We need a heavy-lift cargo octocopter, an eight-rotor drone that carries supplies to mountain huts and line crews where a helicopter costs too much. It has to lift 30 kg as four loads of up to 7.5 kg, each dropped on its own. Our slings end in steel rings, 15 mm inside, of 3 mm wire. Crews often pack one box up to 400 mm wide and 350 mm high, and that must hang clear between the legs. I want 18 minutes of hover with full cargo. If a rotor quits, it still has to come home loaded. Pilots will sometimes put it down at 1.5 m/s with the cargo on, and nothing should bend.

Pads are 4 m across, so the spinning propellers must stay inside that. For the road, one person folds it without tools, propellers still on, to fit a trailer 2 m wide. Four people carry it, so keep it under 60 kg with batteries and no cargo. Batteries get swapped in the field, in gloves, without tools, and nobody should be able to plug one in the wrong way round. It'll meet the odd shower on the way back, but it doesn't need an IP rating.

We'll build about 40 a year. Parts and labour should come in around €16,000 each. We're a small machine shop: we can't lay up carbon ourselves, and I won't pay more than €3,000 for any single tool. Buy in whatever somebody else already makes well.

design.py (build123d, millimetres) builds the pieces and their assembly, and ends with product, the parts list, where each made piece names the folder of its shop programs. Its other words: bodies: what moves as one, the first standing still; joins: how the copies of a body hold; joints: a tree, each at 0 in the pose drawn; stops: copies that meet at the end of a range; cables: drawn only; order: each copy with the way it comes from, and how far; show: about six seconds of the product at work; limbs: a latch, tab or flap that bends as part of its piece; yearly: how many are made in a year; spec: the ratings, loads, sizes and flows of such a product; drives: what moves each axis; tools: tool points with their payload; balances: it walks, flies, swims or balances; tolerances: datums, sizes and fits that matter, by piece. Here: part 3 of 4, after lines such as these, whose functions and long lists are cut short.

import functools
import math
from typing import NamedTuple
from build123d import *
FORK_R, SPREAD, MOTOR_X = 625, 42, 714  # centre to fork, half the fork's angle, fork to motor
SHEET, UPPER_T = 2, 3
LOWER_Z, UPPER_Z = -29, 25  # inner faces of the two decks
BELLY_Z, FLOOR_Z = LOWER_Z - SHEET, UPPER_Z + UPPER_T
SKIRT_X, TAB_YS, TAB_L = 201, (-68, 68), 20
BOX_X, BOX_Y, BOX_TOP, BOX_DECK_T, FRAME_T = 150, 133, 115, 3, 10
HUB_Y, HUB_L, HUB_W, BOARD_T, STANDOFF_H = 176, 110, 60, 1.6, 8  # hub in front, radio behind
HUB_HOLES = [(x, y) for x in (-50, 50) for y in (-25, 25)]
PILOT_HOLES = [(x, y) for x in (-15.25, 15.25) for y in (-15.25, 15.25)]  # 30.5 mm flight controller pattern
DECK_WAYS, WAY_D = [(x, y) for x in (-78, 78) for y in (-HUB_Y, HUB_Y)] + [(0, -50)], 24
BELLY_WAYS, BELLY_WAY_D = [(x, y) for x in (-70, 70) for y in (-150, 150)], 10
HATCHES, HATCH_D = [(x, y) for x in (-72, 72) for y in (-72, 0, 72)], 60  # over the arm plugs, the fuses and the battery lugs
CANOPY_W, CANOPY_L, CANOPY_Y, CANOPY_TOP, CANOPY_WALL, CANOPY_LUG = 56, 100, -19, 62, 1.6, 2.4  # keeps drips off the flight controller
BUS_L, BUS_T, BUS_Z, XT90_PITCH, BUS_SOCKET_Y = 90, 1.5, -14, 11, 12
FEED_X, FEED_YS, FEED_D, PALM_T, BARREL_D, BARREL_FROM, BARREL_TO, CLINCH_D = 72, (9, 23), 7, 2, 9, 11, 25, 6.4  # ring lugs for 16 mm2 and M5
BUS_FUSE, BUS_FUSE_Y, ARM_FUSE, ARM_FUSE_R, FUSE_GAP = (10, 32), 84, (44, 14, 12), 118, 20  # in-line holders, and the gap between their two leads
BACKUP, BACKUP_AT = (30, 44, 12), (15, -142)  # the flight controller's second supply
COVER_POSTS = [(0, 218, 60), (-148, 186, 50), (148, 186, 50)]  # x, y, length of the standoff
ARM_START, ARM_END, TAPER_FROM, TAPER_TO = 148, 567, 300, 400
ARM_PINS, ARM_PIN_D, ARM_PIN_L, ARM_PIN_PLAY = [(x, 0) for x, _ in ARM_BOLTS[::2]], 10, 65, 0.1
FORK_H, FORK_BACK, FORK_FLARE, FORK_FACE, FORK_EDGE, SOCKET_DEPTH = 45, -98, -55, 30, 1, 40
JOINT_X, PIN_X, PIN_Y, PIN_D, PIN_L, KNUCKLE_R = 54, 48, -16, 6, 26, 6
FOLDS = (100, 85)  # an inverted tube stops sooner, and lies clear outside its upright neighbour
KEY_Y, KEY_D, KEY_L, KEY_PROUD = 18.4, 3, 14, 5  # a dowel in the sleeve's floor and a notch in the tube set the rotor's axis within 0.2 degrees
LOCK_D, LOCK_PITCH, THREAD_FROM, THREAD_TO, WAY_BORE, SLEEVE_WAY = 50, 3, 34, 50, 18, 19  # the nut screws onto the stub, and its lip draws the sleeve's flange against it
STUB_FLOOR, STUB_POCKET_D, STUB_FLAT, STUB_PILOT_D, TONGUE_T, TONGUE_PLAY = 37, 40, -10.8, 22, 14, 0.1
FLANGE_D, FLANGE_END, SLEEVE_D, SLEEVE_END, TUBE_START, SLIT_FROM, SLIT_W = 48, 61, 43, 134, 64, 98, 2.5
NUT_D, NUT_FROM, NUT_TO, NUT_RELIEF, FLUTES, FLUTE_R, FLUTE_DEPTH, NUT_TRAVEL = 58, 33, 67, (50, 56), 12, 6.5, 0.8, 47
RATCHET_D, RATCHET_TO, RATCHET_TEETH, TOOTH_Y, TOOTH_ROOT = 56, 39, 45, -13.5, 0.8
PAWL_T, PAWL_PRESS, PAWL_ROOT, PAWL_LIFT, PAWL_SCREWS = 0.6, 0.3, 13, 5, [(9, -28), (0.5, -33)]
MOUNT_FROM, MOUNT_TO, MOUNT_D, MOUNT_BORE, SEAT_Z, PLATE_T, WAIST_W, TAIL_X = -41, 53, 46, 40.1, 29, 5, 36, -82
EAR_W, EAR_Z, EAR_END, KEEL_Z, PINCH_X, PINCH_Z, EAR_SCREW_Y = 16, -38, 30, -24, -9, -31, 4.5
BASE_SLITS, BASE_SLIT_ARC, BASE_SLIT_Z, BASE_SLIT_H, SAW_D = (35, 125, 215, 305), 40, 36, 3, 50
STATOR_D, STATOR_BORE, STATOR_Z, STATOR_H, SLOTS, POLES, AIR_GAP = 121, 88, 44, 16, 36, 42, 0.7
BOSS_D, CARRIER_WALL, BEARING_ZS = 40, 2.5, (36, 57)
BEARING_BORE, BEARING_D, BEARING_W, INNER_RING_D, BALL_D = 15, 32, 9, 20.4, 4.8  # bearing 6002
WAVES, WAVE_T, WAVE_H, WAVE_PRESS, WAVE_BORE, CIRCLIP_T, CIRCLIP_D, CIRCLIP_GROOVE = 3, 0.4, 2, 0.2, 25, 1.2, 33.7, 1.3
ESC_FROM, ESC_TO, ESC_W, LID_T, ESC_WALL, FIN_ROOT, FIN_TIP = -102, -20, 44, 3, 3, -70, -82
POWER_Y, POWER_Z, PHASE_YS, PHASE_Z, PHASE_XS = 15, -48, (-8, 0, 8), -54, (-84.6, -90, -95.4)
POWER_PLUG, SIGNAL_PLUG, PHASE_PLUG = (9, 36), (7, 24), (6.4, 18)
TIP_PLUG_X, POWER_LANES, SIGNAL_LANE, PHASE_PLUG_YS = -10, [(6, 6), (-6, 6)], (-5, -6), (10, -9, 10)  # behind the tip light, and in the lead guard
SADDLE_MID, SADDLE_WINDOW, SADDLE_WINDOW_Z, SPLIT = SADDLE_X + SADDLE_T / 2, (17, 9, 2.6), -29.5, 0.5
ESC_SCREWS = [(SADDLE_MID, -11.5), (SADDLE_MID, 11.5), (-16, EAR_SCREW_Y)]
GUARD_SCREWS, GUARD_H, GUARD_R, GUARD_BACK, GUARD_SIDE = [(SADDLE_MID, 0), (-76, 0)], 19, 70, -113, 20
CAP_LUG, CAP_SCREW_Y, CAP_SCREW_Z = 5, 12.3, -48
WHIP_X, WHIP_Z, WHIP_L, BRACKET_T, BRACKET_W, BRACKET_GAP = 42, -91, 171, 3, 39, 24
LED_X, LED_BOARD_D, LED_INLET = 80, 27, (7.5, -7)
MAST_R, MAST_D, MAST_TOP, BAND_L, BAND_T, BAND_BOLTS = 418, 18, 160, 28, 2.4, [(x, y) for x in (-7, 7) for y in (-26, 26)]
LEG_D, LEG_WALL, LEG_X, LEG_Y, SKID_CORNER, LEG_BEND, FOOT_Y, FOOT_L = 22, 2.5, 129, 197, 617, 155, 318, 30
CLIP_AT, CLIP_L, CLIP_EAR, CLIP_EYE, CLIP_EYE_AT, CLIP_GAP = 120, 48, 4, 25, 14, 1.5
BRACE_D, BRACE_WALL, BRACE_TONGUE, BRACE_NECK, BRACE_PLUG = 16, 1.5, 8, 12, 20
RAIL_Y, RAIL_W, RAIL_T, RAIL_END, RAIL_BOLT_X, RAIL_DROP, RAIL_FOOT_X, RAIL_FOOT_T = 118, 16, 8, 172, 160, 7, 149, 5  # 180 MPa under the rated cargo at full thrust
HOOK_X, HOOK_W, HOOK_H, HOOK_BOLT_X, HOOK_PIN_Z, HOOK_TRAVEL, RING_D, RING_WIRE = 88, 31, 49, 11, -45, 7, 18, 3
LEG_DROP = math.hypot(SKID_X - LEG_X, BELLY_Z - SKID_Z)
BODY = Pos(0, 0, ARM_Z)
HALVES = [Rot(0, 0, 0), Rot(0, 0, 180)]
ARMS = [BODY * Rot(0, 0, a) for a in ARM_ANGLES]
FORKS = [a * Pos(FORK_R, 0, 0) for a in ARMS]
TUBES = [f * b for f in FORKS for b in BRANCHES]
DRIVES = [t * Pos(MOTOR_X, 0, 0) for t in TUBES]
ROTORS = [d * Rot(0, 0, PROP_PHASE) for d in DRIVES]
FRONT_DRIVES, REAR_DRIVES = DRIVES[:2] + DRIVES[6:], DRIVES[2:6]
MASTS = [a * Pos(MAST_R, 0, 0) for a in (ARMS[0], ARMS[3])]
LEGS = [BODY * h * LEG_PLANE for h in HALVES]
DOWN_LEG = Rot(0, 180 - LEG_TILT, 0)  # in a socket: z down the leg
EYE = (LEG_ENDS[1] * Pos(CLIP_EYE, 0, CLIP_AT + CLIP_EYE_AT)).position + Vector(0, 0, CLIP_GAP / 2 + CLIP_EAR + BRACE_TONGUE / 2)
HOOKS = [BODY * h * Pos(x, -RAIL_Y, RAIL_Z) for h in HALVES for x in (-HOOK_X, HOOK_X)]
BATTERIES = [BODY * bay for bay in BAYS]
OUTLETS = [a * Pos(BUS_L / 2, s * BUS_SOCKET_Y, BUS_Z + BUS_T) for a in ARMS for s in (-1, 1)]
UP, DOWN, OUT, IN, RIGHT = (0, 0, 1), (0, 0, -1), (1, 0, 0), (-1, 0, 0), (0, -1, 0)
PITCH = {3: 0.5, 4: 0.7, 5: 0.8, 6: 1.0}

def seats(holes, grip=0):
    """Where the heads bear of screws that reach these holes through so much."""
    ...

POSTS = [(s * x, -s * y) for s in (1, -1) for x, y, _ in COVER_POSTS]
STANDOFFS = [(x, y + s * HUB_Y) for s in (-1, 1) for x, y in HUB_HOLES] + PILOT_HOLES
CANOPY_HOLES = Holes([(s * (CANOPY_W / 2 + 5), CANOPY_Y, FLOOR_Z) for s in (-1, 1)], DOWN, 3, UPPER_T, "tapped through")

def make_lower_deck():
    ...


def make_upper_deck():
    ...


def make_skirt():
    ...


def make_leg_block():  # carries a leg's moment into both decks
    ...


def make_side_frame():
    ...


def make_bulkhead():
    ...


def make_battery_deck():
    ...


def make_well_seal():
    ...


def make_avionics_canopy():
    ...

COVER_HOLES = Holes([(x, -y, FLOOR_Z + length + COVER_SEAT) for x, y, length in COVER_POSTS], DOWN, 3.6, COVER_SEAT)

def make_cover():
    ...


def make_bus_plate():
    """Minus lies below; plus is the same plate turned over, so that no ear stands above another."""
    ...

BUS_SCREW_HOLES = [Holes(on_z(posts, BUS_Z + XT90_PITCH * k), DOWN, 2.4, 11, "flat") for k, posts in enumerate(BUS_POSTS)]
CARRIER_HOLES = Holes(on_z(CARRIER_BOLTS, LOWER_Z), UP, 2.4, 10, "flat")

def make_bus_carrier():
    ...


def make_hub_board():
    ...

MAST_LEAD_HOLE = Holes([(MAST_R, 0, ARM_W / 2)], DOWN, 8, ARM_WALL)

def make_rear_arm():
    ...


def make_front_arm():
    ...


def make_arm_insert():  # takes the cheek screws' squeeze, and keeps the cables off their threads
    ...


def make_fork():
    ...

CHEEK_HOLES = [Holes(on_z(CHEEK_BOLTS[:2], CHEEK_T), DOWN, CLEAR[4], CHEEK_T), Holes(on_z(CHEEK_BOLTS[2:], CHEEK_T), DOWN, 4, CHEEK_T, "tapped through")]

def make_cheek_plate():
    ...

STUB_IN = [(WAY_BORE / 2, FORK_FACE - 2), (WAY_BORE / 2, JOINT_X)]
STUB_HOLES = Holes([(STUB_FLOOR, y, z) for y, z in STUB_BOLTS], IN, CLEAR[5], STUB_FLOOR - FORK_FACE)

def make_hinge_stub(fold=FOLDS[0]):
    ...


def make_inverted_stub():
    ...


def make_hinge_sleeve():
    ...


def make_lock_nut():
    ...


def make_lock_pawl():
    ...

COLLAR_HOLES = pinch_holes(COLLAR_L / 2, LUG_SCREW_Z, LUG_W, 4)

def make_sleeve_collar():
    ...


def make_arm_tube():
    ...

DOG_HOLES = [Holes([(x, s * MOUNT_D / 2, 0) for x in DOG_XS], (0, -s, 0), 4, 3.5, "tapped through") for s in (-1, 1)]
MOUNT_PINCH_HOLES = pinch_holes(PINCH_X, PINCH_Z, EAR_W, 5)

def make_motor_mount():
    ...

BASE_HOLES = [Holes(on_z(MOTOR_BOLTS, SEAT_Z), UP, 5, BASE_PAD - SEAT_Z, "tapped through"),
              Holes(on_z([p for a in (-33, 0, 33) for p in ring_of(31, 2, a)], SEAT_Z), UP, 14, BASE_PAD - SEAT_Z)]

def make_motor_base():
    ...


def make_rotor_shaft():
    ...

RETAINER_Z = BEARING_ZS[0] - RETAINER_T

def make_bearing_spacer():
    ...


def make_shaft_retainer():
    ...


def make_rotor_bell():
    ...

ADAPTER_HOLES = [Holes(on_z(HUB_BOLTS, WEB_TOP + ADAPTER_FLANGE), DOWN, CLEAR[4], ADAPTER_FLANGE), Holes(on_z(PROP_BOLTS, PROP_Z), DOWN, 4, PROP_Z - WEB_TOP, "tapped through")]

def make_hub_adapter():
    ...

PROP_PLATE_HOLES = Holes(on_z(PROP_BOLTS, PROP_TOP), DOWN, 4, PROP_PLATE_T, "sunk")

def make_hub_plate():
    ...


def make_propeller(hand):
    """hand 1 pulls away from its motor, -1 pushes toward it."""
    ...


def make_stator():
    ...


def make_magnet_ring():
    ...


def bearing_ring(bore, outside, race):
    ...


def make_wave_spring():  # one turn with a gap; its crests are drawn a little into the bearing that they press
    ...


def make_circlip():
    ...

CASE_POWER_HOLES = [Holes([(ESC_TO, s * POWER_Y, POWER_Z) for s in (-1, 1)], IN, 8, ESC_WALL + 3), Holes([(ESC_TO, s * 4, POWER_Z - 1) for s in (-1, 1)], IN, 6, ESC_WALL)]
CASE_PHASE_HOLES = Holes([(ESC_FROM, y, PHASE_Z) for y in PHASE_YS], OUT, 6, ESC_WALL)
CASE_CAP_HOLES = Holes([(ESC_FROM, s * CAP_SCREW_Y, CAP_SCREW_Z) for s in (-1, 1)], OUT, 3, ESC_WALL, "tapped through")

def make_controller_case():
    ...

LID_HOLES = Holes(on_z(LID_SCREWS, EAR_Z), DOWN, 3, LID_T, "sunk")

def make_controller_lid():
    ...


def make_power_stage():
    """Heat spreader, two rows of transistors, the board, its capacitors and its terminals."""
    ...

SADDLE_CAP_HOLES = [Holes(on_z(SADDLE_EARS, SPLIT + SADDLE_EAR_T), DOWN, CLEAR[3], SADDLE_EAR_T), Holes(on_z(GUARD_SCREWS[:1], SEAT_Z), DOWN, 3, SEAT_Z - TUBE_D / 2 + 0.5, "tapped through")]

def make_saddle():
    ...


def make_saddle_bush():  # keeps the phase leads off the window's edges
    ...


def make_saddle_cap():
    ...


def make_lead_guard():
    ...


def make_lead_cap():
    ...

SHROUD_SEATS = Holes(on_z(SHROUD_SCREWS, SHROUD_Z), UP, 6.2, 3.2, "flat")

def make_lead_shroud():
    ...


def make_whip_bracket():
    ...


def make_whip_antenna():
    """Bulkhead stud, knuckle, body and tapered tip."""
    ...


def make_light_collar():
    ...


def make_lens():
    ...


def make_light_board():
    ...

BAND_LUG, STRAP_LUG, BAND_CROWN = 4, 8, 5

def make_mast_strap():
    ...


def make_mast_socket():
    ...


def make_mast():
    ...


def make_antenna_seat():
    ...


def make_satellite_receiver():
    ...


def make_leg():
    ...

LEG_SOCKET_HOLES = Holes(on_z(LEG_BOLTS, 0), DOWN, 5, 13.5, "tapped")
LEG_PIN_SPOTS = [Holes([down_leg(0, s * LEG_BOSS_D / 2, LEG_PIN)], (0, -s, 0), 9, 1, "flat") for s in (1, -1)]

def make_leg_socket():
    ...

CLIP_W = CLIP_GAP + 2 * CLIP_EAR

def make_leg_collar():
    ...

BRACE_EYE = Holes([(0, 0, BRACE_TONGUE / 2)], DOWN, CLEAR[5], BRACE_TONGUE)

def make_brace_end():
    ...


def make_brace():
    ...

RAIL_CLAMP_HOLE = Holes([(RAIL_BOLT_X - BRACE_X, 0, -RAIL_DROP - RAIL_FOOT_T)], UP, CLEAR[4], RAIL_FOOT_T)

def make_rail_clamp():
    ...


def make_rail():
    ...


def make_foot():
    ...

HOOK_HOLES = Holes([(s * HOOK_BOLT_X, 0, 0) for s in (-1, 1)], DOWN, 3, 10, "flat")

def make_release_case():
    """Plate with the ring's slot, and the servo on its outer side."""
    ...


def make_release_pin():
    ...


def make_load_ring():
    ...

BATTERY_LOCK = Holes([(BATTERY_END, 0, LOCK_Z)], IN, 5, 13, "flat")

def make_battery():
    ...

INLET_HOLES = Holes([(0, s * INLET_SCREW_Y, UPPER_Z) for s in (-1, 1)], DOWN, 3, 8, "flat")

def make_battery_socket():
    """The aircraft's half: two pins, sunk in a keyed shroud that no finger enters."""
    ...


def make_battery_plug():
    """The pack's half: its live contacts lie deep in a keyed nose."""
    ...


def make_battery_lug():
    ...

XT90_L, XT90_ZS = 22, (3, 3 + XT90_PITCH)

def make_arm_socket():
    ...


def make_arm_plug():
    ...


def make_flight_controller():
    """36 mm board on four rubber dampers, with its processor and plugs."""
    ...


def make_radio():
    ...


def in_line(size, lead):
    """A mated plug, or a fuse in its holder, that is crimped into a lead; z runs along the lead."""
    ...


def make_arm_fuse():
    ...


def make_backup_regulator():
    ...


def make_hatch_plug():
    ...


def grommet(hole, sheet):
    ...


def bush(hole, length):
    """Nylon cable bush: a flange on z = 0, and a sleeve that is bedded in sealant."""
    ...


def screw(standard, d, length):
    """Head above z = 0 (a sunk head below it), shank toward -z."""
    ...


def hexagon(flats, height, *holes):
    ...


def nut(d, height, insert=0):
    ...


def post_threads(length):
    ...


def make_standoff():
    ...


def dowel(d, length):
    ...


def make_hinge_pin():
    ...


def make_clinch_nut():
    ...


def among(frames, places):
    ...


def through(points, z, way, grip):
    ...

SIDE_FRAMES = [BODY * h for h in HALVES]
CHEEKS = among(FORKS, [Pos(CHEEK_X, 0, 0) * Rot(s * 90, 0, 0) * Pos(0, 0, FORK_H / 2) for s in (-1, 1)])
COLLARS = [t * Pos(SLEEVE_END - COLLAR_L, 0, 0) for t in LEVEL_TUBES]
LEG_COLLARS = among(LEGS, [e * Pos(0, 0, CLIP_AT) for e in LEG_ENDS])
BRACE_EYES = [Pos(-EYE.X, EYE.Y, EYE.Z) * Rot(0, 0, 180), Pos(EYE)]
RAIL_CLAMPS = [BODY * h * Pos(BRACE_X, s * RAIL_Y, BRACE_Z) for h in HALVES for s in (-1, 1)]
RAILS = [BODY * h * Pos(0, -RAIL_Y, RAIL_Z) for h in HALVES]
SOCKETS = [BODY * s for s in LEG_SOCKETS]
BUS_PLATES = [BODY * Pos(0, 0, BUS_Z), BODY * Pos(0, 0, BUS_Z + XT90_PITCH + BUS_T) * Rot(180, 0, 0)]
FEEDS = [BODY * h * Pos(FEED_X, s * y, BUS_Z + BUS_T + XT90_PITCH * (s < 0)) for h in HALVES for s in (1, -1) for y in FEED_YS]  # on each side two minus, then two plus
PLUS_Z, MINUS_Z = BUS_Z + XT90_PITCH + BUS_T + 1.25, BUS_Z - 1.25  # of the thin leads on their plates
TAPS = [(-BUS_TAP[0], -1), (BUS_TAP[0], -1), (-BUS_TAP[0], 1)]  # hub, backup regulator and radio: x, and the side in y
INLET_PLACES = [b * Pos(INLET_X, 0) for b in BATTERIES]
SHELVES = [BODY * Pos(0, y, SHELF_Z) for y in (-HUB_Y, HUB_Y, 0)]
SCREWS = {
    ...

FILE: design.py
    "Post screw": ("ISO7380", 3, 8, among([BODY], through(POSTS, FLOOR_Z, UP, UPPER_T))),
    "Cover screw": ("ISO7380", 3, 8, among(SIDE_FRAMES, seats(COVER_HOLES))),
    "Board screw": ("ISO7380", 3, 8, among(SHELVES[:2], through(HUB_HOLES, 0, DOWN, BOARD_T))),
    "Damper screw": ("ISO4762", 3, 12, among(SHELVES[2:], through(PILOT_HOLES, 0, DOWN, 6))),
    "Bus screw": ("TAPPING", 2.9, 9.5, among([BODY], seats(CARRIER_HOLES, SHEET) + seats(BUS_SCREW_HOLES[0], BUS_T) + seats(BUS_SCREW_HOLES[1], BUS_T))),
    "Lug screw": ("ISO4762", 5, 8, among(FEEDS, through([(0, 0)], 0, DOWN, PALM_T))),
    "Canopy screw": ("ISO7380", 3, 8, among([BODY], seats(CANOPY_HOLES, CANOPY_LUG))),
    "Pawl screw": ("ISO7380", 3, 8, among(TUBES, through(PAWL_SCREWS, FORK_H / 2, DOWN, PAWL_T))),
    "Cheek screw": ("ISO4762", 4, 55, among(CHEEKS, seats(CHEEK_HOLES[0]))),
    "Stub screw": ("ISO4762", 5, 16, among(TUBES, seats(STUB_HOLES))),
    "Collar screw": ("ISO4762", 4, 14, among(COLLARS, seats(COLLAR_HOLES[0]))),
    "Pinch screw": ("ISO4762", 5, 16, among(DRIVES, seats(MOUNT_PINCH_HOLES[0]))),
    "Dog screw": ("ISO4026", 4, 5, among(DRIVES, [p for h in DOG_HOLES for p in seats(h, -0.2)[:2]])),
    "Light screw": ("ISO4026", 4, 10, among(DRIVES, [seats(h, -0.2)[2] for h in DOG_HOLES])),
    "Motor screw": ("ISO4762", 5, 12, among(DRIVES, seats(BASE_HOLES[0], PLATE_T))),
    "Shaft screw": ("ISO7380", 6, 16, among(ROTORS, through([(0, 0)], RETAINER_Z, UP, 0))),
    "Bell screw": ("ISO4762", 4, 10, among(ROTORS, seats(ADAPTER_HOLES[0]))),
    "Propeller screw": ("ISO10642", 4, 16, among(ROTORS, seats(PROP_PLATE_HOLES))),
    "Lid screw": ("ISO10642", 3, 8, among(DRIVES, seats(LID_HOLES))),
    "Controller screw": ("ISO4762", 3, 10, among(DRIVES, through(ESC_SCREWS, EAR_Z, UP, LID_T))),
    "Saddle screw": ("ISO4762", 3, 10, among(DRIVES, seats(SADDLE_CAP_HOLES[0]))),
    "Guard screw": ("ISO4762", 3, 10, among(DRIVES, through(GUARD_SCREWS, SEAT_Z, DOWN, 5))),
    "Cap screw": ("ISO4762", 3, 8, among(DRIVES, seats(CASE_CAP_HOLES, CAP_LUG))),
    "Shroud screw": ("ISO4762", 3, 10, among(DRIVES, seats(SHROUD_SEATS, -SHROUD_SEATS.depth))),
    "Band screw": ("TAPPING", 2.9, 13, among(MASTS, through(BAND_BOLTS, SPLIT, DOWN, BAND_LUG))),
    "Leg screw": ("ISO4762", 5, 70, among(SOCKETS, seats(LEG_SOCKET_HOLES, FLOOR_Z - BELLY_Z))),
    "Leg bolt": ("ISO4762", 4, 35, among(SOCKETS, seats(LEG_PIN_SPOTS[0], -1))),
    "Brace bolt": ("ISO4762", 5, 25, among(LEGS, [e * seats(BRACE_EYE)[0] for e in BRACE_EYES])),
    "Rail screw": ("ISO7380", 4, 12, among(RAIL_CLAMPS, seats(RAIL_CLAMP_HOLE))),
    "Clamp screw": ("ISO4026", 4, 5, among(RAIL_CLAMPS, through([(0, 0)], -BRACE_D / 2, UP, 5))),
    "Release screw": ("ISO10642", 3, 16, among(HOOKS, seats(HOOK_HOLES, RAIL_T))),
}
# Liquid lock in metal, a nylon patch beside plastics; the others cut their own thread or have a nut with an insert.
LOCKS = {**{f"{name} screw": ", thread lock" for name in "Arm Frame Post Board Damper Pawl Cheek Stub Collar Pinch Dog Motor Shaft Bell Propeller Lid Controller Saddle Leg Rail Clamp Release".split()},
         **{f"{name} screw": ", nylon patch" for name in ("Battery lock", "Socket", "Lug", "Canopy", "Cover", "Light", "Guard", "Cap", "Shroud")}}


def screws(name):
    standard, d, length, places = SCREWS[name]
    piece = screw(standard, d, length)
    return [place * piece for place in places]


if __name__ == "__main__":
    skirt, leg_block, side_frame, bulkhead, cover = make_skirt(), make_leg_block(), make_side_frame(), make_bulkhead(), make_cover()
    long_post, short_post = (hexagon(5.5, post[2], *post_threads(post[2])) for post in COVER_POSTS[:2])
    standoff, deck_grommet, belly_grommet, bus_plate = make_standoff(), grommet(WAY_D, UPPER_T), grommet(BELLY_WAY_D, SHEET), make_bus_plate()
    arm_socket, arm_plug, battery, battery_socket, battery_plug = make_arm_socket(), make_arm_plug(), make_battery(), make_battery_socket(), make_battery_plug()
    front_arm, rear_arm, fork, cheek = make_front_arm(), make_rear_arm(), make_fork(), make_cheek_plate()
    arm_insert, arm_pin, key_pin, saddle_bush, hatch_plug = make_arm_insert(), dowel(ARM_PIN_D, ARM_PIN_L), dowel(KEY_D, KEY_L), make_saddle_bush(), make_hatch_plug()
    bus_fuse, arm_fuse, lug, clinch_nut = in_line(BUS_FUSE, 2.5), make_arm_fuse(), make_battery_lug(), make_clinch_nut()
    power_plug, signal_plug, phase_plug = in_line(POWER_PLUG, 5.5), in_line(SIGNAL_PLUG, 3), in_line(PHASE_PLUG, 4)
    inverted_stub, pawl, wave_spring, circlip = make_inverted_stub(), make_lock_pawl(), make_wave_spring(), make_circlip()
    stub, pin, sleeve, lock_nut, collar, tube = make_hinge_stub(), make_hinge_pin(), make_hinge_sleeve(), make_lock_nut(), make_sleeve_collar(), make_arm_tube()
    mount, base, stator, magnets, bell = make_motor_mount(), make_motor_base(), make_stator(), make_magnet_ring(), make_rotor_bell()
    outer_ring, inner_ring = bearing_ring(INNER_RING_D + 0.2, BEARING_D, Mode.ADD), bearing_ring(BEARING_BORE, INNER_RING_D, Mode.SUBTRACT)
    shaft, bearing_spacer, retainer, adapter, plate = make_rotor_shaft(), make_bearing_spacer(), make_shaft_retainer(), make_hub_adapter(), make_hub_plate()
    tractor, pusher, case, lid, stage = make_propeller(1), make_propeller(-1), make_controller_case(), make_controller_lid(), make_power_stage()
    saddle, saddle_cap, guard, lead_cap, shroud = make_saddle(), make_saddle_cap(), make_lead_guard(), make_lead_cap(), make_lead_shroud()
    bracket, whip, light_collar, lens, light_board = make_whip_bracket(), make_whip_antenna(), make_light_collar(), make_lens(), make_light_board()
    strap, mast_socket, mast, antenna_seat, receiver = make_mast_strap(), make_mast_socket(), make_mast(), make_antenna_seat(), make_satellite_receiver()
    leg, leg_socket, leg_collar, foot, brace, brace_end = make_leg(), make_leg_socket(), make_leg_collar(), make_foot(), make_brace(), make_brace_end()
    rail, rail_clamp, release, release_pin, ring = make_rail(), make_rail_clamp(), make_release_case(), make_release_pin(), make_load_ring()
    power_bush, small_bush = (bush(h.d, ESC_WALL) for h in CASE_POWER_HOLES)
    hinge_bush, sleeve_bush = bush(WAY_BORE, PIN_X - STUB_IN[0][1]), bush(SLEEVE_WAY, TUBE_START - PIN_X - 1)  # they meet abreast of the pin, and keep the leads off all metal
    whip_nut, leg_nut, brace_nut = nut(6, 3), nut(4, 3.2, 1.8), nut(5, 4.7, 1.5)
    assembly = Compound(children=[
        BODY * make_lower_deck(),  # Lower deck-1
        BODY * make_upper_deck(),  # Upper deck-1
        BODY * make_battery_deck(),  # Battery deck-1
        BODY * make_well_seal(),  # Well seal-1
        BODY * make_avionics_canopy(),  # Avionics canopy-1
        *[BODY * Pos(x, y, UPPER_Z) * hatch_plug for x, y in HATCHES],  # Hatch plug
        *[f * Location(Plane.YZ) * Pos(0, (LOWER_Z + UPPER_Z) / 2, SKIRT_X) * skirt for f in SIDE_FRAMES],  # Skirt
        *[p * Pos(0, 0, -BELLY_Z) * leg_block for p in SOCKETS],  # Leg block
        *[f * side_frame for f in SIDE_FRAMES],  # Side frame
        *[f * Location(Plane.XZ.offset(BOX_Y)) * bulkhead for f in SIDE_FRAMES],  # Bulkhead
        *[f * cover for f in SIDE_FRAMES],  # Cover
        *[BODY * Pos(x, y, FLOOR_Z) * long_post for x, y in POSTS if x == 0],  # Long post
        *[BODY * Pos(x, y, FLOOR_Z) * short_post for x, y in POSTS if x != 0],  # Short post
        *[BODY * Pos(x, y, UPPER_Z) * standoff for x, y in STANDOFFS],  # Standoff
        *[BODY * Pos(x, y, UPPER_Z) * deck_grommet for x, y in DECK_WAYS],  # Deck grommet
        *[BODY * Pos(x, y, BELLY_Z) * belly_grommet for x, y in BELLY_WAYS],  # Belly grommet

        BODY * make_bus_carrier(),  # Bus carrier-1
        *[p * bus_plate for p in BUS_PLATES],  # Bus plate
        *[p * Pos(0, 0, -BUS_T) * Rot(180, 0, 0) * clinch_nut for p in FEEDS],  # Clinch nut
        *[p * lug for p in FEEDS],  # Battery lug
        *[BODY * Pos(x, s * BUS_FUSE_Y, PLUS_Z) * Rot(90, 0, 0) * bus_fuse for x, s in TAPS],  # Bus fuse
        *[p * Pos(ARM_FUSE_R - BUS_L / 2, 0, XT90_ZS[1]) * arm_fuse for p in OUTLETS],  # Arm fuse
        BODY * Pos(*BACKUP_AT, LOWER_Z) * make_backup_regulator(),  # Backup regulator-1
        *[p * arm_socket for p in OUTLETS],  # Arm socket
        *[p * arm_plug for p in OUTLETS],  # Arm plug
        SHELVES[0] * make_hub_board(),  # Hub board-1
        SHELVES[1] * make_radio(),  # Radio-1
        SHELVES[2] * make_flight_controller(),  # Flight controller-1
        *[p * battery for p in BATTERIES],  # Battery
        *[p * battery_socket for p in INLET_PLACES],  # Battery socket
        *[p * battery_plug for p in INLET_PLACES],  # Battery plug
        *[a * front_arm for a in ARMS[::3]],  # Front arm
        *[a * rear_arm for a in ARMS[1:3]],  # Rear arm
        *[a * arm_insert for a in ARMS],  # Arm insert
        *[a * Pos(x, y, (BELLY_Z + FLOOR_Z - ARM_PIN_L) / 2) * arm_pin for a in ARMS for x, y in ARM_PINS],  # Arm pin
        *[f * fork for f in FORKS],  # Fork
        *[p * cheek for p in CHEEKS],  # Cheek plate
        *[t * stub for t in TUBES[::2]],  # Hinge stub
        *[t * inverted_stub for t in TUBES[1::2]],  # Inverted stub
        *[t * pawl for t in TUBES],  # Lock pawl
        *[t * Pos(PIN_X, PIN_Y, -PIN_L / 2) * pin for t in TUBES],  # Hinge pin
        *[t * Location(Plane((STUB_IN[0][1], 0, 0), z_dir=IN)) * hinge_bush for t in TUBES],  # Hinge bush
        *[t * Location(Plane.YZ.offset(TUBE_START)) * sleeve_bush for t in TUBES],  # Sleeve bush
        *[t * Location(Plane.YZ.offset(TUBE_START + KEY_PROUD - KEY_L)) * Pos(KEY_Y, 0) * key_pin for t in TUBES],  # Key pin
        *[t * sleeve for t in TUBES],  # Hinge sleeve
        *[t * lock_nut for t in TUBES],  # Lock nut
        *[p * collar for p in COLLARS],  # Sleeve collar
        *[d * tube for d in DRIVES],  # Arm tube
        *[d * mount for d in DRIVES],  # Motor mount
        *[d * base for d in DRIVES],  # Motor base
        *[d * stator for d in DRIVES],  # Stator
        *[d * Pos(0, 0, z) * outer_ring for d in DRIVES for z in BEARING_ZS],  # Bearing outer ring
        *[d * Pos(0, 0, z) * inner_ring for d in DRIVES for z in BEARING_ZS],  # Bearing inner ring
        *[d * Pos(0, 0, BEARING_ZS[1] - WAVE_H) * wave_spring for d in DRIVES],  # Wave spring
        *[d * Pos(0, 0, BEARING_ZS[0]) * circlip for d in DRIVES],  # Circlip
        *[r * shaft for r in ROTORS],  # Rotor shaft
        *[r * bearing_spacer for r in ROTORS],  # Bearing spacer
        *[r * retainer for r in ROTORS],  # Shaft retainer
        *[r * magnets for r in ROTORS],  # Magnet ring
        *[r * bell for r in ROTORS],  # Rotor bell
        *[r * adapter for r in ROTORS],  # Hub adapter
        *[r * tractor for r in ROTORS[::2]],  # Upper propeller
        *[r * pusher for r in ROTORS[1::2]],  # Lower propeller
        *[r * plate for r in ROTORS],  # Hub plate
        *[d * case for d in DRIVES],  # Controller case
        *[d * lid for d in DRIVES],  # Controller lid
        *[d * stage for d in DRIVES],  # Speed controller
        *[p * power_bush for p in among(DRIVES, seats(CASE_POWER_HOLES[0])) + among(ARMS[::3], seats(MAST_LEAD_HOLE))],  # Lead bush
        *[p * small_bush for p in among(DRIVES, seats(CASE_POWER_HOLES[1]) + seats(CASE_PHASE_HOLES))],  # Small bush
        *[d * Location(Plane.YZ.offset(TIP_PLUG_X)) * Pos(lane) * power_plug for d in DRIVES for lane in POWER_LANES],  # Power plug
        *[d * Location(Plane.YZ.offset(TIP_PLUG_X)) * Pos(SIGNAL_LANE) * signal_plug for d in DRIVES],  # Signal plug
        *[d * Pos(x, y, BASE_SLIT_Z) * Rot(90, 0, 0) * phase_plug for d in DRIVES for x, y in zip(PHASE_XS, PHASE_PLUG_YS)],  # Phase plug
        *[d * saddle for d in DRIVES],  # Saddle
        *[d * saddle_bush for d in DRIVES],  # Saddle bush
        *[d * saddle_cap for d in DRIVES],  # Saddle cap
        *[d * guard for d in DRIVES],  # Lead guard
        *[d * lead_cap for d in DRIVES],  # Lead cap
        *[d * shroud for d in DRIVES[1::2]],  # Lead shroud
        *[d * bracket for d in DRIVES[::2]],  # Whip bracket
        *[d * Pos(WHIP_X, 0, WHIP_Z) * whip for d in DRIVES[::2]],  # Whip antenna
        *[d * Pos(WHIP_X, 0, WHIP_Z + BRACKET_T) * whip_nut for d in DRIVES[::2]],  # Whip nut
        *[d * light_collar for d in DRIVES],  # Light collar
        *[d * lens for d in FRONT_DRIVES],  # Green lens
        *[d * lens for d in REAR_DRIVES],  # Red lens
        *[d * Location(Plane.YZ.offset(LED_X)) * light_board for d in DRIVES],  # Light board
        *[m * strap for m in MASTS],  # Mast strap
        *[m * mast_socket for m in MASTS],  # Mast socket
        *[m * mast for m in MASTS],  # Mast
        *[m * antenna_seat for m in MASTS],  # Antenna seat
        *[m * receiver for m in MASTS],  # Satellite receiver
        *[p * leg for p in LEGS],  # Leg
        *[p * Pos(s * FOOT_Y, -LEG_DROP, 0) * Rot(0, 90, 0) * foot for p in LEGS for s in (-1, 1)],  # Foot
        *[p * leg_socket for p in SOCKETS],  # Leg socket
        *[p * seats(LEG_PIN_SPOTS[1], -1)[0] * leg_nut for p in SOCKETS],  # Leg nut
        *[p * leg_collar for p in LEG_COLLARS],  # Leg collar
        *[p * Pos(0, EYE.Y, EYE.Z) * brace for p in LEGS],  # Brace
        *[p * brace_end for p in among(LEGS, BRACE_EYES)],  # Brace end
        *[p * Pos(0, 0, -CLIP_W - BRACE_TONGUE / 2) * Rot(180, 0, 0) * brace_nut for p in among(LEGS, BRACE_EYES)],  # Brace nut
        *[p * rail_clamp for p in RAIL_CLAMPS],  # Rail clamp
        *[p * rail for p in RAILS],  # Rail
        *[p * release for p in HOOKS],  # Release servo
        *[p * release_pin for p in HOOKS],  # Release pin
        *[p * Pos(0, 0, HOOK_PIN_Z + 1.5 + (RING_WIRE - RING_D) / 2) * ring for p in HOOKS],  # Load ring
        *screws("Arm screw"),  # Arm screw, thread lock
        *screws("Frame screw"),  # Frame screw, thread lock
        *screws("Battery lock screw"),  # Battery lock screw, nylon patch
        *screws("Socket screw"),  # Socket screw, nylon patch
        *screws("Post screw"),  # Post screw, thread lock
        *screws("Cover screw"),  # Cover screw, nylon patch
        *screws("Board screw"),  # Board screw, thread lock
        *screws("Damper screw"),  # Damper screw, thread lock
        *screws("Bus screw"),  # Bus screw
        *screws("Lug screw"),  # Lug screw, nylon patch
        *screws("Canopy screw"),  # Canopy screw, nylon patch
        *screws("Pawl screw"),  # Pawl screw, thread lock
        *screws("Cheek screw"),  # Cheek screw, thread lock
        *screws("Stub screw"),  # Stub screw, thread lock
        *screws("Collar screw"),  # Collar screw, thread lock
        *screws("Pinch screw"),  # Pinch screw, thread lock
        *screws("Dog screw"),  # Dog screw, thread lock
        *screws("Light screw"),  # Light screw, nylon patch
        *screws("Motor screw"),  # Motor screw, thread lock
        *screws("Shaft screw"),  # Shaft screw, thread lock
        *screws("Bell screw"),  # Bell screw, thread lock
        *screws("Propeller screw"),  # Propeller screw, thread lock
        *screws("Lid screw"),  # Lid screw, thread lock
        *screws("Controller screw"),  # Controller screw, thread lock
        *screws("Saddle screw"),  # Saddle screw, thread lock
        *screws("Guard screw"),  # Guard screw, nylon patch
        *screws("Cap screw"),  # Cap screw, nylon patch
        *screws("Shroud screw"),  # Shroud screw, nylon patch
        *screws("Band screw"),  # Band screw
        *screws("Leg screw"),  # Leg screw, thread lock
        *screws("Leg bolt"),  # Leg bolt
        *screws("Brace bolt"),  # Brace bolt
        *screws("Rail screw"),  # Rail screw, thread lock
        *screws("Clamp screw"),  # Clamp screw, thread lock
        *screws("Release screw"),  # Release screw, thread lock
    ])


# ================================================================ the product
def copies(name, first, last=None):
    return [f"{name}{LOCKS.get(name, '')}-{k}" for k in range(first, (last or first) + 1)]


def share(name, k, count=None, parts=8):
    """The copies of a piece that belong to the k-th arm, tube or leg, counted from 0."""
    count = count or (len(SCREWS[name][3]) // parts if name in SCREWS else 1)
    return copies(name, k * count + 1, (k + 1) * count)


def every(name):
    return copies(name, 1, len(SCREWS[name][3]))


def point(frame, *p):
    return [round(v, 3) for v in (frame * Pos(*p)).position]


def heading(frame, way):
    return [round(v, 6) for v in ((frame * Pos(way)).position - frame.position).normalized()]


def made(name, material, finish, **more):
    return {name: {"folder": name.lower().replace(" ", "_"), "material": material, "finish": finish, **more}}


def bought(name, what, finish, grams, material="ABS", **more):
    return {name: {"bought": what, "finish": finish, "grams": grams, "material": material, **more}}


def threads(*groups):
    return [{"male": False, "d": h.d, "pitch": PITCH[h.d], "from": p, "to": tuple(Vector(p) + Vector(h.way) * h.depth)} for h in groups for p in h.at]


AL6061, AL7075, STAINLESS, CARBON = "aluminium 6061-T6", "aluminium 7075-T6", "stainless steel 303", "carbon fibre"
BLACK, CHARCOAL, GUNMETAL, ARM_GREY = "#101010 anodised", "#2b2c29 anodised", "#3d3f3c anodised", "#717275 anodised"
GREY_PLASTIC, BLACK_PLASTIC, BLACK_ZINC = "#606060 plastic", "#1c1c1c plastic", "#222224 zinc steel"
MOTOR = "frameless brushless outrunner motor 121 x 16, 36 slots, 42 poles, 100 rpm/V, 7 N m, sensorless"
RELEASE = "servo payload release actuator 12 V, 15 kg, with potentiometer"
PIECES = {
    **made("Lower deck", AL7075, "#555555 anodised"), **made("Upper deck", AL7075, CHARCOAL), **made("Battery deck", AL7075, "#77777a anodised"),
    **made("Skirt", AL7075, CHARCOAL), **made("Bulkhead", AL7075, "#707070 anodised"), **made("Leg block", AL6061, "aluminium"), **made("Side frame", AL6061, GUNMETAL),
    **made("Cover", "ASA", "#434442 plastic"), **made("Bus carrier", "ABS V0", BLACK_PLASTIC), **made("Bus plate", "copper", "copper"), **made("Hub board", "FR4", "green plastic"),
    **made("Well seal", "foam", "black rubber"), **made("Avionics canopy", "ASA", BLACK_PLASTIC),
    **made("Front arm", AL6061, ARM_GREY), **made("Rear arm", AL6061, ARM_GREY), **made("Fork", AL7075, GUNMETAL),
    **made("Arm insert", AL6061, "aluminium"), **made("Cheek plate", AL7075, CHARCOAL, threads=threads(CHEEK_HOLES[1])),
    **made("Hinge stub", AL7075, CHARCOAL), **made("Inverted stub", AL7075, CHARCOAL), **made("Hinge sleeve", AL7075, CHARCOAL),
    **made("Lock pawl", "stainless spring steel 301", "blackened steel", flexible=True),
    **made("Lock nut", AL7075, CHARCOAL), **made("Sleeve collar", AL6061, CHARCOAL),
    **made("Motor mount", AL6061, BLACK), **made("Motor base", AL6061, GUNMETAL), **made("Rotor bell", AL6061, GUNMETAL),
    **made("Rotor shaft", STAINLESS, "stainless steel"), **made("Bearing spacer", STAINLESS, "stainless steel"), **made("Shaft retainer", STAINLESS, "stainless steel"),
    **made("Hub adapter", AL7075, "aluminium"), **made("Hub plate", AL7075, "#55555a anodised"),
    **made("Controller case", AL6061, BLACK), **made("Controller lid", AL7075, BLACK), **made("Saddle", AL6061, BLACK), **made("Saddle cap", AL6061, BLACK),
    **made("Lead guard", "ASA", GREY_PLASTIC), **made("Lead cap", "ASA", GREY_PLASTIC), **made("Lead shroud", "ASA", GREY_PLASTIC), **made("Whip bracket", "ASA", "#4a4a4a plastic"),
    **made("Saddle bush", "ASA", BLACK_PLASTIC), **made("Light collar", "ASA", GREY_PLASTIC), **made("Light board", "FR4", "white plastic"),
    **made("Green lens", "resin", "#22e022 plastic", folder="lens"), **made("Red lens", "resin", "#f03030 plastic", folder="lens"),
    **made("Mast strap", "ASA", "#6c6c6c plastic"), **made("Mast socket", "ASA", "#6c6c6c plastic"), **made("Antenna seat", "ASA", "#6c6c6c plastic"),
    **made("Leg", AL7075, "#1a1b19 anodised"), **made("Foot", "rubber EPDM", "#505050 plastic"), **made("Leg socket", AL7075, BLACK), **made("Leg collar", AL6061, CHARCOAL),
    **made("Brace", AL6061, "#1a1b19 anodised"), **made("Brace end", AL6061, BLACK), **made("Rail clamp", AL6061, BLACK), **made("Rail", AL7075, CHARCOAL),
    **bought("Arm tube", "roll-wrapped carbon fibre tube 40 x 37, cut and drilled", "#68686b plastic", 197, CARBON),
    **bought("Mast", "roll-wrapped carbon fibre tube 18 x 16", "#777779 plastic", 11, CARBON),
    **bought("Upper propeller", "carbon propeller 38 x 20 in, clockwise", "#55555a plastic", 210, CARBON),
    **bought("Lower propeller", "carbon propeller 38 x 20 in, anticlockwise", "#55555a plastic", 210, CARBON),
    **bought("Stator", MOTOR, "copper", 520, "electrical steel"), **bought("Magnet ring", MOTOR, GUNMETAL, 310, "nickel-plated steel"),
    **bought("Speed controller", "resin-coated sensorless ESC board 14S 120 A, opto-isolated pulse input, with pigtails and 12 V light output", "green plastic", 75, "FR4"),
    **bought("Battery", "semi-solid lithium battery 14S 51.8 V 22 Ah, 245 Wh/kg, 200 A peak, with BMS protection and thermistor", "#d5d7e2 plastic", 4650, threads=threads(BATTERY_LOCK)),
    **bought("Battery socket", "QS8 anti-spark panel socket, keyed, shrouded male, 110 A, 300 A peak", BLACK_PLASTIC, 28, "PA6", threads=threads(INLET_HOLES)),
    **bought("Battery plug", "QS8 anti-spark plug, keyed, female, 110 A, 300 A peak", BLACK_PLASTIC, 24, "PA6"),
    **bought("Arm socket", "6 mm bullet contacts 90 A, 150 A peak, socket for plus and pin for minus, potted in a printed shell of XT90 size", "yellow plastic", 12, "brass"), **bought("Arm plug", "6 mm bullet contacts 90 A, 150 A peak, pin for plus and socket for minus, potted in a printed shell of XT90 size", "yellow plastic", 12, "PA6"),
    **bought("Flight controller", "flight controller 36 x 36, two diode-joined 5 V inputs, analogue voltage input, two IMUs, barometer, 13 pulse outputs, CAN, on silicone dampers", BLACK_PLASTIC, 9, "FR4"),
    **bought("Radio", "four-antenna control and telemetry radio 18 to 60 V, 8 W", BLACK, 130, "aluminium"),
    **bought("Satellite receiver", "RTK GNSS receiver with compass, 5 V, CAN", "#6c6c6c plastic", 48),
    **bought("Whip antenna", "2.4 GHz whip antenna with M6x0.75 bulkhead stud", "#4c4c4c plastic", 18, threads=[{"male": True, "d": 6, "pitch": 0.75, "from": [0, 0, 0], "to": [0, 0, 8]}]),
    **bought("Release servo", RELEASE, "#62666a anodised", 70, "aluminium", threads=threads(HOOK_HOLES)), **bought("Release pin", RELEASE, "stainless steel", 1, "stainless steel"),
    **bought("Load ring", "welded ring 3 x 15", "stainless steel", 3.2, "stainless steel"),
    **bought("Long post", "hexagon standoff M3 x 60", "aluminium", 4, "aluminium", threads=threads(*post_threads(COVER_POSTS[0][2]))),
    **bought("Short post", "hexagon standoff M3 x 50", "aluminium", 3.3, "aluminium", threads=threads(*post_threads(COVER_POSTS[1][2]))),
    **bought("Deck grommet", "cable grommet 20 x 24", "black rubber", 1, "rubber EPDM"), **bought("Belly grommet", "cable grommet 6 x 10", "black rubber", 0.4, "rubber EPDM"),
    **bought("Hinge bush", "cable bush 16 x 18", BLACK_PLASTIC, 1.2, "PA6"), **bought("Sleeve bush", "cable bush 17 x 19", BLACK_PLASTIC, 1, "PA6"),
    **bought("Hatch plug", f"blind grommet {HATCH_D}", "black rubber", 8, "rubber EPDM"), **bought("Lead bush", "cable bush 6 x 8", BLACK_PLASTIC, 0.1, "PA6"),
    **bought("Small bush", "cable bush 4 x 6", BLACK_PLASTIC, 0.1, "PA6"),
    **bought("Bus fuse", "in-line holder with fuse 5 x 20, 5 A 125 V DC", BLACK_PLASTIC, 4, "PA6"), **bought("Arm fuse", "in-line holder with MIDI fuse 80 A 70 V DC", BLACK_PLASTIC, 16, "PA6"),
    **bought("Battery lug", "crimp ring lug 16 mm2 M5", "tin", 7, "copper"), **bought("Backup regulator", "potted step-down regulator 18 to 75 V in, 5 V 3 A out", BLACK_PLASTIC, 25),
    **bought("Power plug", "sleeved 6 mm bullet connector pair 90 A, 150 A peak, pin for plus and socket for minus", BLACK_PLASTIC, 8, "PA6"),
    **bought("Phase plug", "sleeved 5 mm bullet connector pair 90 A, 140 A peak", GREY_PLASTIC, 3, "PA6"), **bought("Signal plug", "keyed two-pin connector pair, sealed", BLACK_PLASTIC, 1.5, "PA6"),
    **bought("Wave spring", f"wave spring for bearing preload {BEARING_D} x {WAVE_BORE}, free height 3.8, 89 N at {WAVE_H}", "stainless steel", 1, "stainless spring steel 301", flexible=True),
    **bought("Circlip", f"circlip DIN 472 {BEARING_D} x {CIRCLIP_T}", "stainless steel", 2, "stainless spring steel 301", flexible=True),
    **bought("Hinge pin", f"coiled spring pin ISO 8748 {PIN_D} x {PIN_L}", "stainless steel", 4, "stainless steel 420"),
    "Arm pin": {"bought": f"ISO2338 {ARM_PIN_D}x{ARM_PIN_L}", "finish": "stainless steel"}, "Key pin": {"bought": f"ISO2338 {KEY_D}x{KEY_L}", "finish": "stainless steel"},
    "Clinch nut": {"bought": "CLINCH M5", "finish": "stainless steel"},
    "Bearing outer ring": {"bought": "BEARING 6002"}, "Bearing inner ring": {"bought": "BEARING 6002"},
    "Standoff": {"bought": f"STANDOFF M3x{STANDOFF_H}", "finish": "stainless steel"},  # the hardened kind, which clinches in 7075
    "Whip nut": {"bought": "ISO4035 M6x0.75", "finish": BLACK_ZINC}, "Leg nut": {"bought": "ISO10511 M4", "finish": BLACK_ZINC}, "Brace nut": {"bought": "ISO7040 M5", "finish": BLACK_ZINC},
    **{name + LOCKS.get(name, ""): {"bought": f"{standard} {'M' * (standard != 'TAPPING')}{d}x{length}", "finish": "stainless steel" if standard == "ISO4026" else BLACK_ZINC}
       for name, (standard, d, length, _) in SCREWS.items()},
    **bought("Battery lock screw, nylon patch", "DIN464 M5x20 knurled screw", "stainless steel", 15, "stainless steel", threads=[{"male": True, "d": 5, "pitch": 0.8, "from": [0, 0, 0], "to": [0, 0, -20]}]),
}

INNER_ARMS = ["Front arm-1", "Rear arm-1", "Rear arm-2", "Front arm-2"]
LENSES = copies("Green lens", 1, 2) + copies("Red lens", 1, 4) + copies("Green lens", 3, 4)
PROPELLERS = [f"{name} propeller-{k}" for k in range(1, 5) for name in ("Upper", "Lower")]
SHROUDS = [f"{name}-{k}" for k in range(1, 5) for name in ("Whip bracket", "Lead shroud")]
STUBS = [f"{name} stub-{k}" for k in range(1, 5) for name in ("Hinge", "Inverted")]
ON_ARM = ["Hinge sleeve", "Sleeve bush", "Key pin", "Wave spring", "Circlip", "Signal plug", "Sleeve collar", "Collar screw", "Arm tube", "Motor mount", "Pinch screw", "Dog screw", "Motor base", "Motor screw", "Stator", "Controller case", "Controller lid",
          "Speed controller", "Lid screw", "Controller screw", "Saddle", "Saddle bush", "Saddle cap", "Saddle screw",
          "Lead guard", "Guard screw", "Lead cap", "Cap screw", "Shroud screw", "Light collar", "Light screw", "Light board"]
ON_ROTOR = ["Rotor shaft", "Bearing spacer", "Shaft retainer", "Shaft screw", "Magnet ring", "Rotor bell", "Hub adapter", "Bell screw", "Hub plate", "Propeller screw"]
PARKED = 60  # a propeller is turned toward its tube before the tube folds

bodies, joints, joins, stops, drives, limbs = {"frame": []}, [], [], [], [], []
for k, (tube_frame, drive_frame) in enumerate(zip(TUBES, DRIVES)):
    n, fold = k + 1, FOLDS[k % 2]
    whips = share("Whip antenna", k // 2) + share("Whip nut", k // 2) if k % 2 == 0 else []
    bushes = share("Lead bush", k, 2) + share("Small bush", k, 5)
    bodies[f"arm {n}"] = [c for name in ON_ARM for c in share(name, k)] + share("Bearing outer ring", k, 2) + share("Power plug", k, 2) + share("Phase plug", k, 3) + [LENSES[k], SHROUDS[k], *bushes, *whips]
    bodies[f"rotor {n}"] = [c for name in ON_ROTOR for c in share(name, k)] + share("Bearing inner ring", k, 2) + [PROPELLERS[k]]
    bodies[f"nut {n}"] = share("Lock nut", k)
    joints += [
        # The nut holds the tube open by pressing the sleeve's face on the stub's; folded, the tube stays where the friction of its spring pin holds it.
        {"name": f"fold {n}", "type": "hinge", "on": "frame", "moves": f"arm {n}", "at": point(tube_frame, PIN_X, PIN_Y, 0), "axis": heading(tube_frame, DOWN),
         "range": [0, fold], "after": {f"lock {n}": NUT_TRAVEL / LOCK_PITCH * 360, f"rotor {n}": PARKED}, "holds_by": [f"Hinge pin-{n}", f"Hinge sleeve-{n}"]},
        # The nut turns on the fixed stub's thread for 17 mm, then slides back along the sleeve and folds away with the tube
        {"name": f"lock {n}", "type": "screw", "on": f"arm {n}", "moves": f"nut {n}", "at": point(tube_frame, JOINT_X, 0, 0), "axis": heading(tube_frame, OUT),
         "pitch": LOCK_PITCH, "range": [0, NUT_TRAVEL / LOCK_PITCH * 360], "comes_out": True, "after": {f"pawl {n}": PAWL_LIFT}, "holds_by": [f"Lock pawl-{n}", f"Lock nut-{n}"]},
        {"name": f"rotor {n}", "type": "hinge", "on": f"arm {n}", "moves": f"rotor {n}", "at": point(drive_frame, 0, 0, STATOR_Z), "axis": heading(drive_frame, DOWN)}]
    limbs.append({"name": f"pawl {n}", "of": f"Lock pawl-{n}", "box": [[PAWL_ROOT, -RATCHET_D, 0], [RATCHET_TO, 0, FORK_H]],
                  "at": point(tube_frame, PAWL_ROOT, PAWL_SCREWS[0][1], FORK_H / 2), "axis": heading(tube_frame, RIGHT), "range": [0, PAWL_LIFT]})
    stops += [{"joint": f"fold {n}", "at": angle, "between": [f"Hinge sleeve-{n}", STUBS[k]]} for angle in (0, fold)]
    drives.append({"joint": f"rotor {n}", "by": [f"Stator-{n}", f"Magnet ring-{n}"], "rated": 7, "peak": 11, "speed": 4200 * 6})  # its propeller takes the peak torque at 3500 rpm
    joins += [[f"{a}-{n}", f"{b}-{n}", how] for a, b, how in (
        ("Key pin", "Hinge sleeve", "press"), ("Arm tube", "Hinge sleeve", "glue"), ("Sleeve collar", "Hinge sleeve", "clamp"), ("Motor mount", "Arm tube", "clamp"),
        ("Saddle", "Arm tube", "clamp"), ("Stator", "Motor base", "glue"), ("Magnet ring", "Rotor bell", "glue"), ("Speed controller", "Controller case", "glue"),
        ("Sleeve bush", "Hinge sleeve", "glue"), ("Saddle bush", "Saddle", "glue"), ("Arm plug", "Arm socket", "press"))]  # a plug is held by its sprung contacts
    joins += [[f"Light board-{n}", LENSES[k], "glue"], *[[b, f"Controller case-{n}", "glue"] for b in bushes]]
    joins += [[f"Hinge pin-{n}", STUBS[k], "press"], [f"Hinge bush-{n}", STUBS[k], "glue"], [f"Bearing outer ring-{2 * k + 1}", f"Motor base-{n}", "press"]]
    joins += [[f"Clinch nut-{n}", f"Bus plate-{k // 2 % 2 + 1}", "press"], *[[f"Arm socket-{n}", plate, "solder"] for plate in copies("Bus plate", 1, 2)]]
for k, hook in enumerate(HOOKS):
    n, side = k + 1, k // 2 + 1
    bodies[f"release {n}"] = share("Release pin", k)
    joints.append({"name": f"release {n}", "type": "slide", "on": "frame", "moves": f"release {n}", "at": point(hook, 0, 0, HOOK_PIN_Z), "axis": heading(hook, RIGHT), "range": [0, HOOK_TRAVEL]})
    drives.append({"joint": f"release {n}", "by": [f"Release servo-{n}", f"Release pin-{n}"], "rated": 60, "peak": 120, "speed": 20})
    joins += [[f"Fork-{n}", INNER_ARMS[k], "glue"], [f"Arm insert-{n}", INNER_ARMS[k], "glue"], [f"Leg collar-{n}", f"Leg-{side}", "clamp"], [f"Brace end-{n}", f"Brace-{side}", "glue"]]
    joins += [[pin, INNER_ARMS[k], "press"] for pin in share("Arm pin", k, 2)]
    joins += [[f"Battery plug-{n}", f"Battery socket-{n}", "press"], [f"Foot-{n}", f"Leg-{side}", "press"]]  # held by sprung contacts, and by stretch
joins += [[standoff, "Upper deck-1", "press"] for standoff in copies("Standoff", 1, len(STANDOFFS))]
joins += [[f"{a}-{n}", f"{b}-{n}", "glue"] for n in (1, 2) for a, b in (("Mast", "Mast socket"), ("Antenna seat", "Mast"), ("Satellite receiver", "Antenna seat"))]
MAST_BUSHES = copies("Lead bush", 2 * len(DRIVES) + 1, 2 * len(DRIVES) + 2)
joins += [join for n, b in enumerate(MAST_BUSHES, 1) for join in ([b, f"Front arm-{n}", "glue"], [f"Mast socket-{n}", f"Front arm-{n}", "clamp"])]
joins += [["Well seal-1", "Battery deck-1", "glue"], ["Backup regulator-1", "Lower deck-1", "glue"]]


# ---------------------------------------------------------------- order of assembly
def put(names, way=UP, travel=30, frame=BODY, **more):
    return {"put": names if isinstance(names, list) else [names], "from": heading(frame, way), "travel": travel, **more}


def drive_in(names):
    """Screws go in along their own axes; those that point the same way share a step."""
    steps = {}
    for copy in names:
        name, _, number = copy.rpartition("-")
        _, _, length, places = SCREWS[name.split(",")[0]]
        place = places[int(number) - 1]
        steps.setdefault(tuple(heading(place, UP)), put([], UP, length + 1, place))["put"].append(copy)
    return list(steps.values())


def group(name, first, steps, *way, **more):
    return [{"group": name, "steps": [{"put": [first]}, *steps]}, put("@" + name, *way, **more)]


def lug_step(k):
    """A lug comes down through the middle of its hatch, and then across to its nut."""
    lug, side = FEEDS[k].position, HALVES[k // 4]
    hatch = (BODY * side * Pos(FEED_X - BARREL_FROM, 0, UPPER_Z / 2)).position
    return {"put": share("Battery lug", k), "path": [[0, 0, hatch.Z - lug.Z], [hatch.X - lug.X, hatch.Y - lug.Y, 0], [0, 0, BOX_TOP]]}


def body_steps():
    """The bus is soldered on the bench, before it meets its carrier. In the aircraft, leads are only plugged in or bolted on."""
    frame_screws = [share("Frame screw", k, parts=2) for k in (0, 1)]
    steps = [{"put": ["Lower deck-1"]}, put(copies("Belly grommet", 1, 4), DOWN, 6), put("Backup regulator-1")]
    sockets = [put(share("Arm socket", k, 2), OUT, 10, a) for k, a in enumerate(ARMS)]
    minus_nuts, plus_nuts = (put(share("Clinch nut", k, 2) + share("Clinch nut", k + 2, 2), DOWN, 3) for k in (0, 1))
    steps += group("bus", "Bus plate-1", [minus_nuts, sockets[0], *group("plus", "Bus plate-2", [plus_nuts], IN, 15, ARMS[0]), *sockets[1:], put("Bus carrier-1", DOWN),
                                          *drive_in(copies("Bus screw", 3, 6))])
    steps += [*drive_in(copies("Bus screw", 1, 2)), put(copies("Bus fuse", 1, len(TAPS)))]
    for k, a in enumerate(ARMS):
        stubs = [step for j in (2 * k, 2 * k + 1) for step in (
            *group(f"stub {j + 1}", STUBS[j], [put(share("Hinge bush", j), IN, 22, TUBES[j])], OUT, 5, TUBES[j]), *drive_in(share("Stub screw", j)))]
        steps += group(f"inner arm {k + 1}", INNER_ARMS[k], [
            put(share("Arm pin", k, 2), UP, ARM_PIN_L), put(share("Arm insert", k), OUT, SOCKET_DEPTH, a), put(share("Fork", k), OUT, SOCKET_DEPTH + 2, a),
            *[put(share("Cheek plate", j), UP, 5, CHEEKS[j]) for j in (2 * k, 2 * k + 1)], *drive_in(share("Cheek screw", k, parts=4)), *stubs], UP, 60)
        steps += [put(share("Arm plug", k, 2), OUT, 14, a), put(share("Arm fuse", k, 2))]
    steps += [*drive_in(share("Arm screw", 0, parts=2)), put(copies("Skirt", 1, 2) + copies("Leg block", 1, 4), UP, 60)]
    steps += group("upper deck", "Upper deck-1", [
        put(copies("Standoff", 1, len(STANDOFFS)) + copies("Battery socket", 1, 4), DOWN, 15), *drive_in(every("Socket screw")), put(copies("Deck grommet", 1, len(DECK_WAYS)), UP, 6),
        put(copies("Side frame", 1, 2)), *[put(share("Bulkhead", k), RIGHT, 5, f) for k, f in enumerate(SIDE_FRAMES)], *drive_in(frame_screws[0][:8] + frame_screws[1][:8]),
        put(copies("Long post", 1, 2) + copies("Short post", 1, 4)), *drive_in(every("Post screw"))])
    steps += [*drive_in(share("Arm screw", 1, parts=2)), *map(lug_step, range(len(FEEDS))), *drive_in(every("Lug screw")), put(copies("Hatch plug", 1, len(HATCHES)), UP, 6),
              put(["Hub board-1", "Radio-1", "Flight controller-1"], UP, 90), *drive_in(every("Board screw") + every("Damper screw")),
              put("Avionics canopy-1", UP, 90), *drive_in(every("Canopy screw")),
              *group("battery deck", "Battery deck-1", [put("Well seal-1", DOWN, 5)]), *drive_in(frame_screws[0][8:] + frame_screws[1][8:])]
    return steps


def gear_steps(k):
    leg, pair = f"Leg-{k + 1}", (2 * k, 2 * k + 1)
    brace = group(f"brace {k + 1}", f"Brace-{k + 1}", [
        step for j, way in zip(pair, (IN, OUT)) for step in (put(share("Rail clamp", j), way, 130, LEGS[k]), put(share("Brace end", j), way, 25, LEGS[k]))], UP, 20, LEGS[k])
    return group(f"gear {k + 1}", leg, [
        *[{"put": share("Foot", j), "along": leg} for j in pair], *[put(share("Leg collar", j), DOWN, CLIP_AT + CLIP_L, LEG_COLLARS[j]) for j in pair],
        *[put(share("Leg socket", j), DOWN, 40, SOCKETS[j] * DOWN_LEG) for j in pair], *drive_in(share("Leg bolt", k, parts=2)),
        *[put(share("Leg nut", j), RIGHT, 11, SOCKETS[j]) for j in pair],
        *brace, *drive_in(share("Brace bolt", k, parts=2)), put(share("Brace nut", k, 2), DOWN, 8, LEGS[k])], DOWN) + drive_in(share("Leg screw", k, parts=2))


def rack_steps(k):
    hooks = [step for j in (2 * k, 2 * k + 1) for step in (
        put(share("Release servo", j) + share("Release pin", j), DOWN), put(share("Load ring", j), DOWN, 12, aside={f"Release pin-{j + 1}": [HOOK_TRAVEL * v for v in heading(HOOKS[j], RIGHT)]}))]
    return group(f"rack {k + 1}", f"Rail-{k + 1}", hooks + drive_in(share("Release screw", k, parts=2)), RIGHT, 40, RAILS[k])


def tube_steps(k):
    n, d, one = k + 1, DRIVES[k], lambda name: share(name, k)
    lower, upper = ([f"Bearing {ring} ring-{2 * k + j}" for ring in ("outer", "inner")] for j in (1, 2))
    # The rotor goes in whole: its journal is 13 mm into the bearing before the magnets meet the stator, and a rod in its thread lets it down or lifts it.
    rotor = group(f"bell {n}", f"Rotor bell-{n}", [
        put(one("Magnet ring"), DOWN, 5, d), put(one("Rotor shaft"), DOWN, 40, d), put(one("Hub adapter"), UP, 10, d), *drive_in(one("Bell screw"))], UP, 40, d)
    motor = group(f"motor {n}", f"Motor base-{n}", [
        put(lower, DOWN, 20, d), put(one("Circlip"), DOWN, 10, d), put(one("Bearing spacer") + one("Wave spring"), UP, 25, d), put(upper, UP, 12, d), put(one("Stator"), UP, 30, d),
        *rotor, put(one("Shaft retainer"), DOWN, 10, d), *drive_in(one("Shaft screw"))], UP, 10, d)
    controller = group(f"controller {n}", f"Controller case-{n}", [
        put(share("Lead bush", k, 2) + share("Small bush", k, 5)[:2], OUT, 5, d), put(share("Small bush", k, 5)[2:], IN, 5, d),
        put(one("Speed controller"), UP, 30, d), put(one("Controller lid"), UP, 5, d), *drive_in(one("Lid screw"))], DOWN, 10, d)
    shroud = [put(SHROUDS[k], DOWN, 15, d)] if k % 2 else group(f"whip {n}", SHROUDS[k], [
        put(share("Whip antenna", k // 2), DOWN, 15, d), {"put": share("Whip nut", k // 2), "path": [[0, 0, 12], [20 * v for v in heading(d, OUT)]]}], DOWN, 15, d)
    tube = group(f"tube {n}", f"Arm tube-{n}", [
        put(one("Motor mount"), OUT, 140, d), put(one("Light collar"), OUT, 15, d), *drive_in(one("Dog screw") + one("Pinch screw")),
        put(one("Saddle"), DOWN, 25, d), put(one("Saddle cap"), UP, 25, d), *drive_in(one("Saddle screw")), put(one("Saddle bush"), OUT, 12, d),
        *motor, *drive_in(one("Motor screw")),
        put(one("Lead guard"), UP, 55, d), *drive_in(one("Guard screw")), *controller, *drive_in(one("Controller screw")), put(share("Phase plug", k, 3), (0, 1, 0), 40, d),
        put(one("Lead cap"), IN, 15, d), *drive_in(one("Cap screw")), *shroud, *drive_in(one("Shroud screw"))], OUT, 75, d)
    # The harness is drawn through the tube, and meets the controller's pigtails at its open end; the light then closes it.
    light = [put(share("Power plug", k, 2) + one("Signal plug"), OUT, 100, d), *group(f"light {n}", LENSES[k], [put(one("Light board"), IN, 42, d)], OUT, 26, d), *drive_in(one("Light screw"))]
    sleeve = group(f"sleeve {n}", f"Hinge sleeve-{n}", [put(one("Key pin"), IN, 16, d), put(one("Sleeve bush"), OUT, 86, d)], OUT, 12, d)
    return [*sleeve, put(one("Hinge pin"), UP, 36, d), put(one("Lock nut"), OUT, 105, d, lead=LOCK_PITCH, at=point(TUBES[k], JOINT_X, 0, 0)),
            put(one("Lock pawl"), UP, 10, d), *drive_in(one("Pawl screw")), put(one("Sleeve collar"), OUT, 22, d), *tube, *drive_in(one("Collar screw")), *light]


order = body_steps() + gear_steps(0) + gear_steps(1) + rack_steps(0) + rack_steps(1) + drive_in(every("Rail screw") + every("Clamp screw"))
order += [put(MAST_BUSHES, UP, 5), put(copies("Mast strap", 1, 2), DOWN), put(copies("Mast socket", 1, 2)), *drive_in(every("Band screw")), *[put(copies(name, 1, 2)) for name in ("Mast", "Antenna seat", "Satellite receiver")]]
order += [step for k in range(len(TUBES)) for step in tube_steps(k)] + [put(copies("Cover", 1, 2), UP, 150), *drive_in(every("Cover screw"))]
for first, way in ((0, UP), (1, DOWN)):
    order += [put(PROPELLERS[first::2], way, 12), put(copies("Hub plate", 1, 8)[first::2], way, 5)]
order += [*drive_in(every("Propeller screw")), put(copies("Battery", 1, 4), UP, 60), *drive_in(every("Battery lock screw")), put(copies("Battery plug", 1, 4), UP, 15)]

# ---------------------------------------------------------------- cables
def cable(d, colour, *legs, bend=None):
    """A cable along straight runs with round corners; each leg is a body, a frame of reference and corners in it."""
    corners = [(body, (frame * Pos(p)).position) for body, frame, *points in legs for p in points]
    ways = [(b - a).normalized() for (_, a), (_, b) in zip(corners, corners[1:])]
    marks = [(*corners[0], ways[0])]
    for (body, at), before, after in zip(corners[1:], ways, ways[1:]):
        reach = (bend or 3.05 * d) * math.tan(math.radians(before.get_angle(after)) / 2)
        marks += [(body, at - before * reach, before), (body, at + after * reach, after)]
    marks.append((*corners[-1], ways[-1]))
    marks = marks[:1] + [b for a, b in zip(marks, marks[1:]) if (b[1] - a[1]).dot(a[2]) > 0.5]
    return {"d": d, "finish": f"{colour} plastic", "through": [[body, [round(v, 2) for v in at], [round(v, 4) for v in way]] for body, at, way in marks]}


def out_to_tip(k, root_lane, arm_lane, joint_lane, plug_lane, tip_y):
    """The way of one cable past the dowels, along the inner arm, through fork, fold and tube, and round in the light's hood."""
    side, flip = (-1, 1)[k % 2], (1, -1)[k % 2]
    (y, z), across, root = arm_lane, joint_lane, (side * root_lane[0], root_lane[1])
    return [("frame", ARMS[k // 2], (ARM_START - 5, *root), (TAPER_FROM, *root), (TAPER_TO, side * y, z), (FORK_R - 31 + 3 * y, side * y, z)),
            ("frame", TUBES[k], (14, across, flip * z), (STUB_FLOOR, across, flip * z)),
            (f"arm {k + 1}", TUBES[k], (80, across, flip * z), *[(110 + 58 * j, across + 10.5 * (-1) ** j, flip * z) for j in range(10)]),  # waves give the fold its 30 mm
            (f"arm {k + 1}", DRIVES[k], (MOUNT_FROM, *plug_lane), (14, *plug_lane), (MOUNT_TO - 5, tip_y, 6), (75, tip_y, 6), (75, tip_y, -28))]
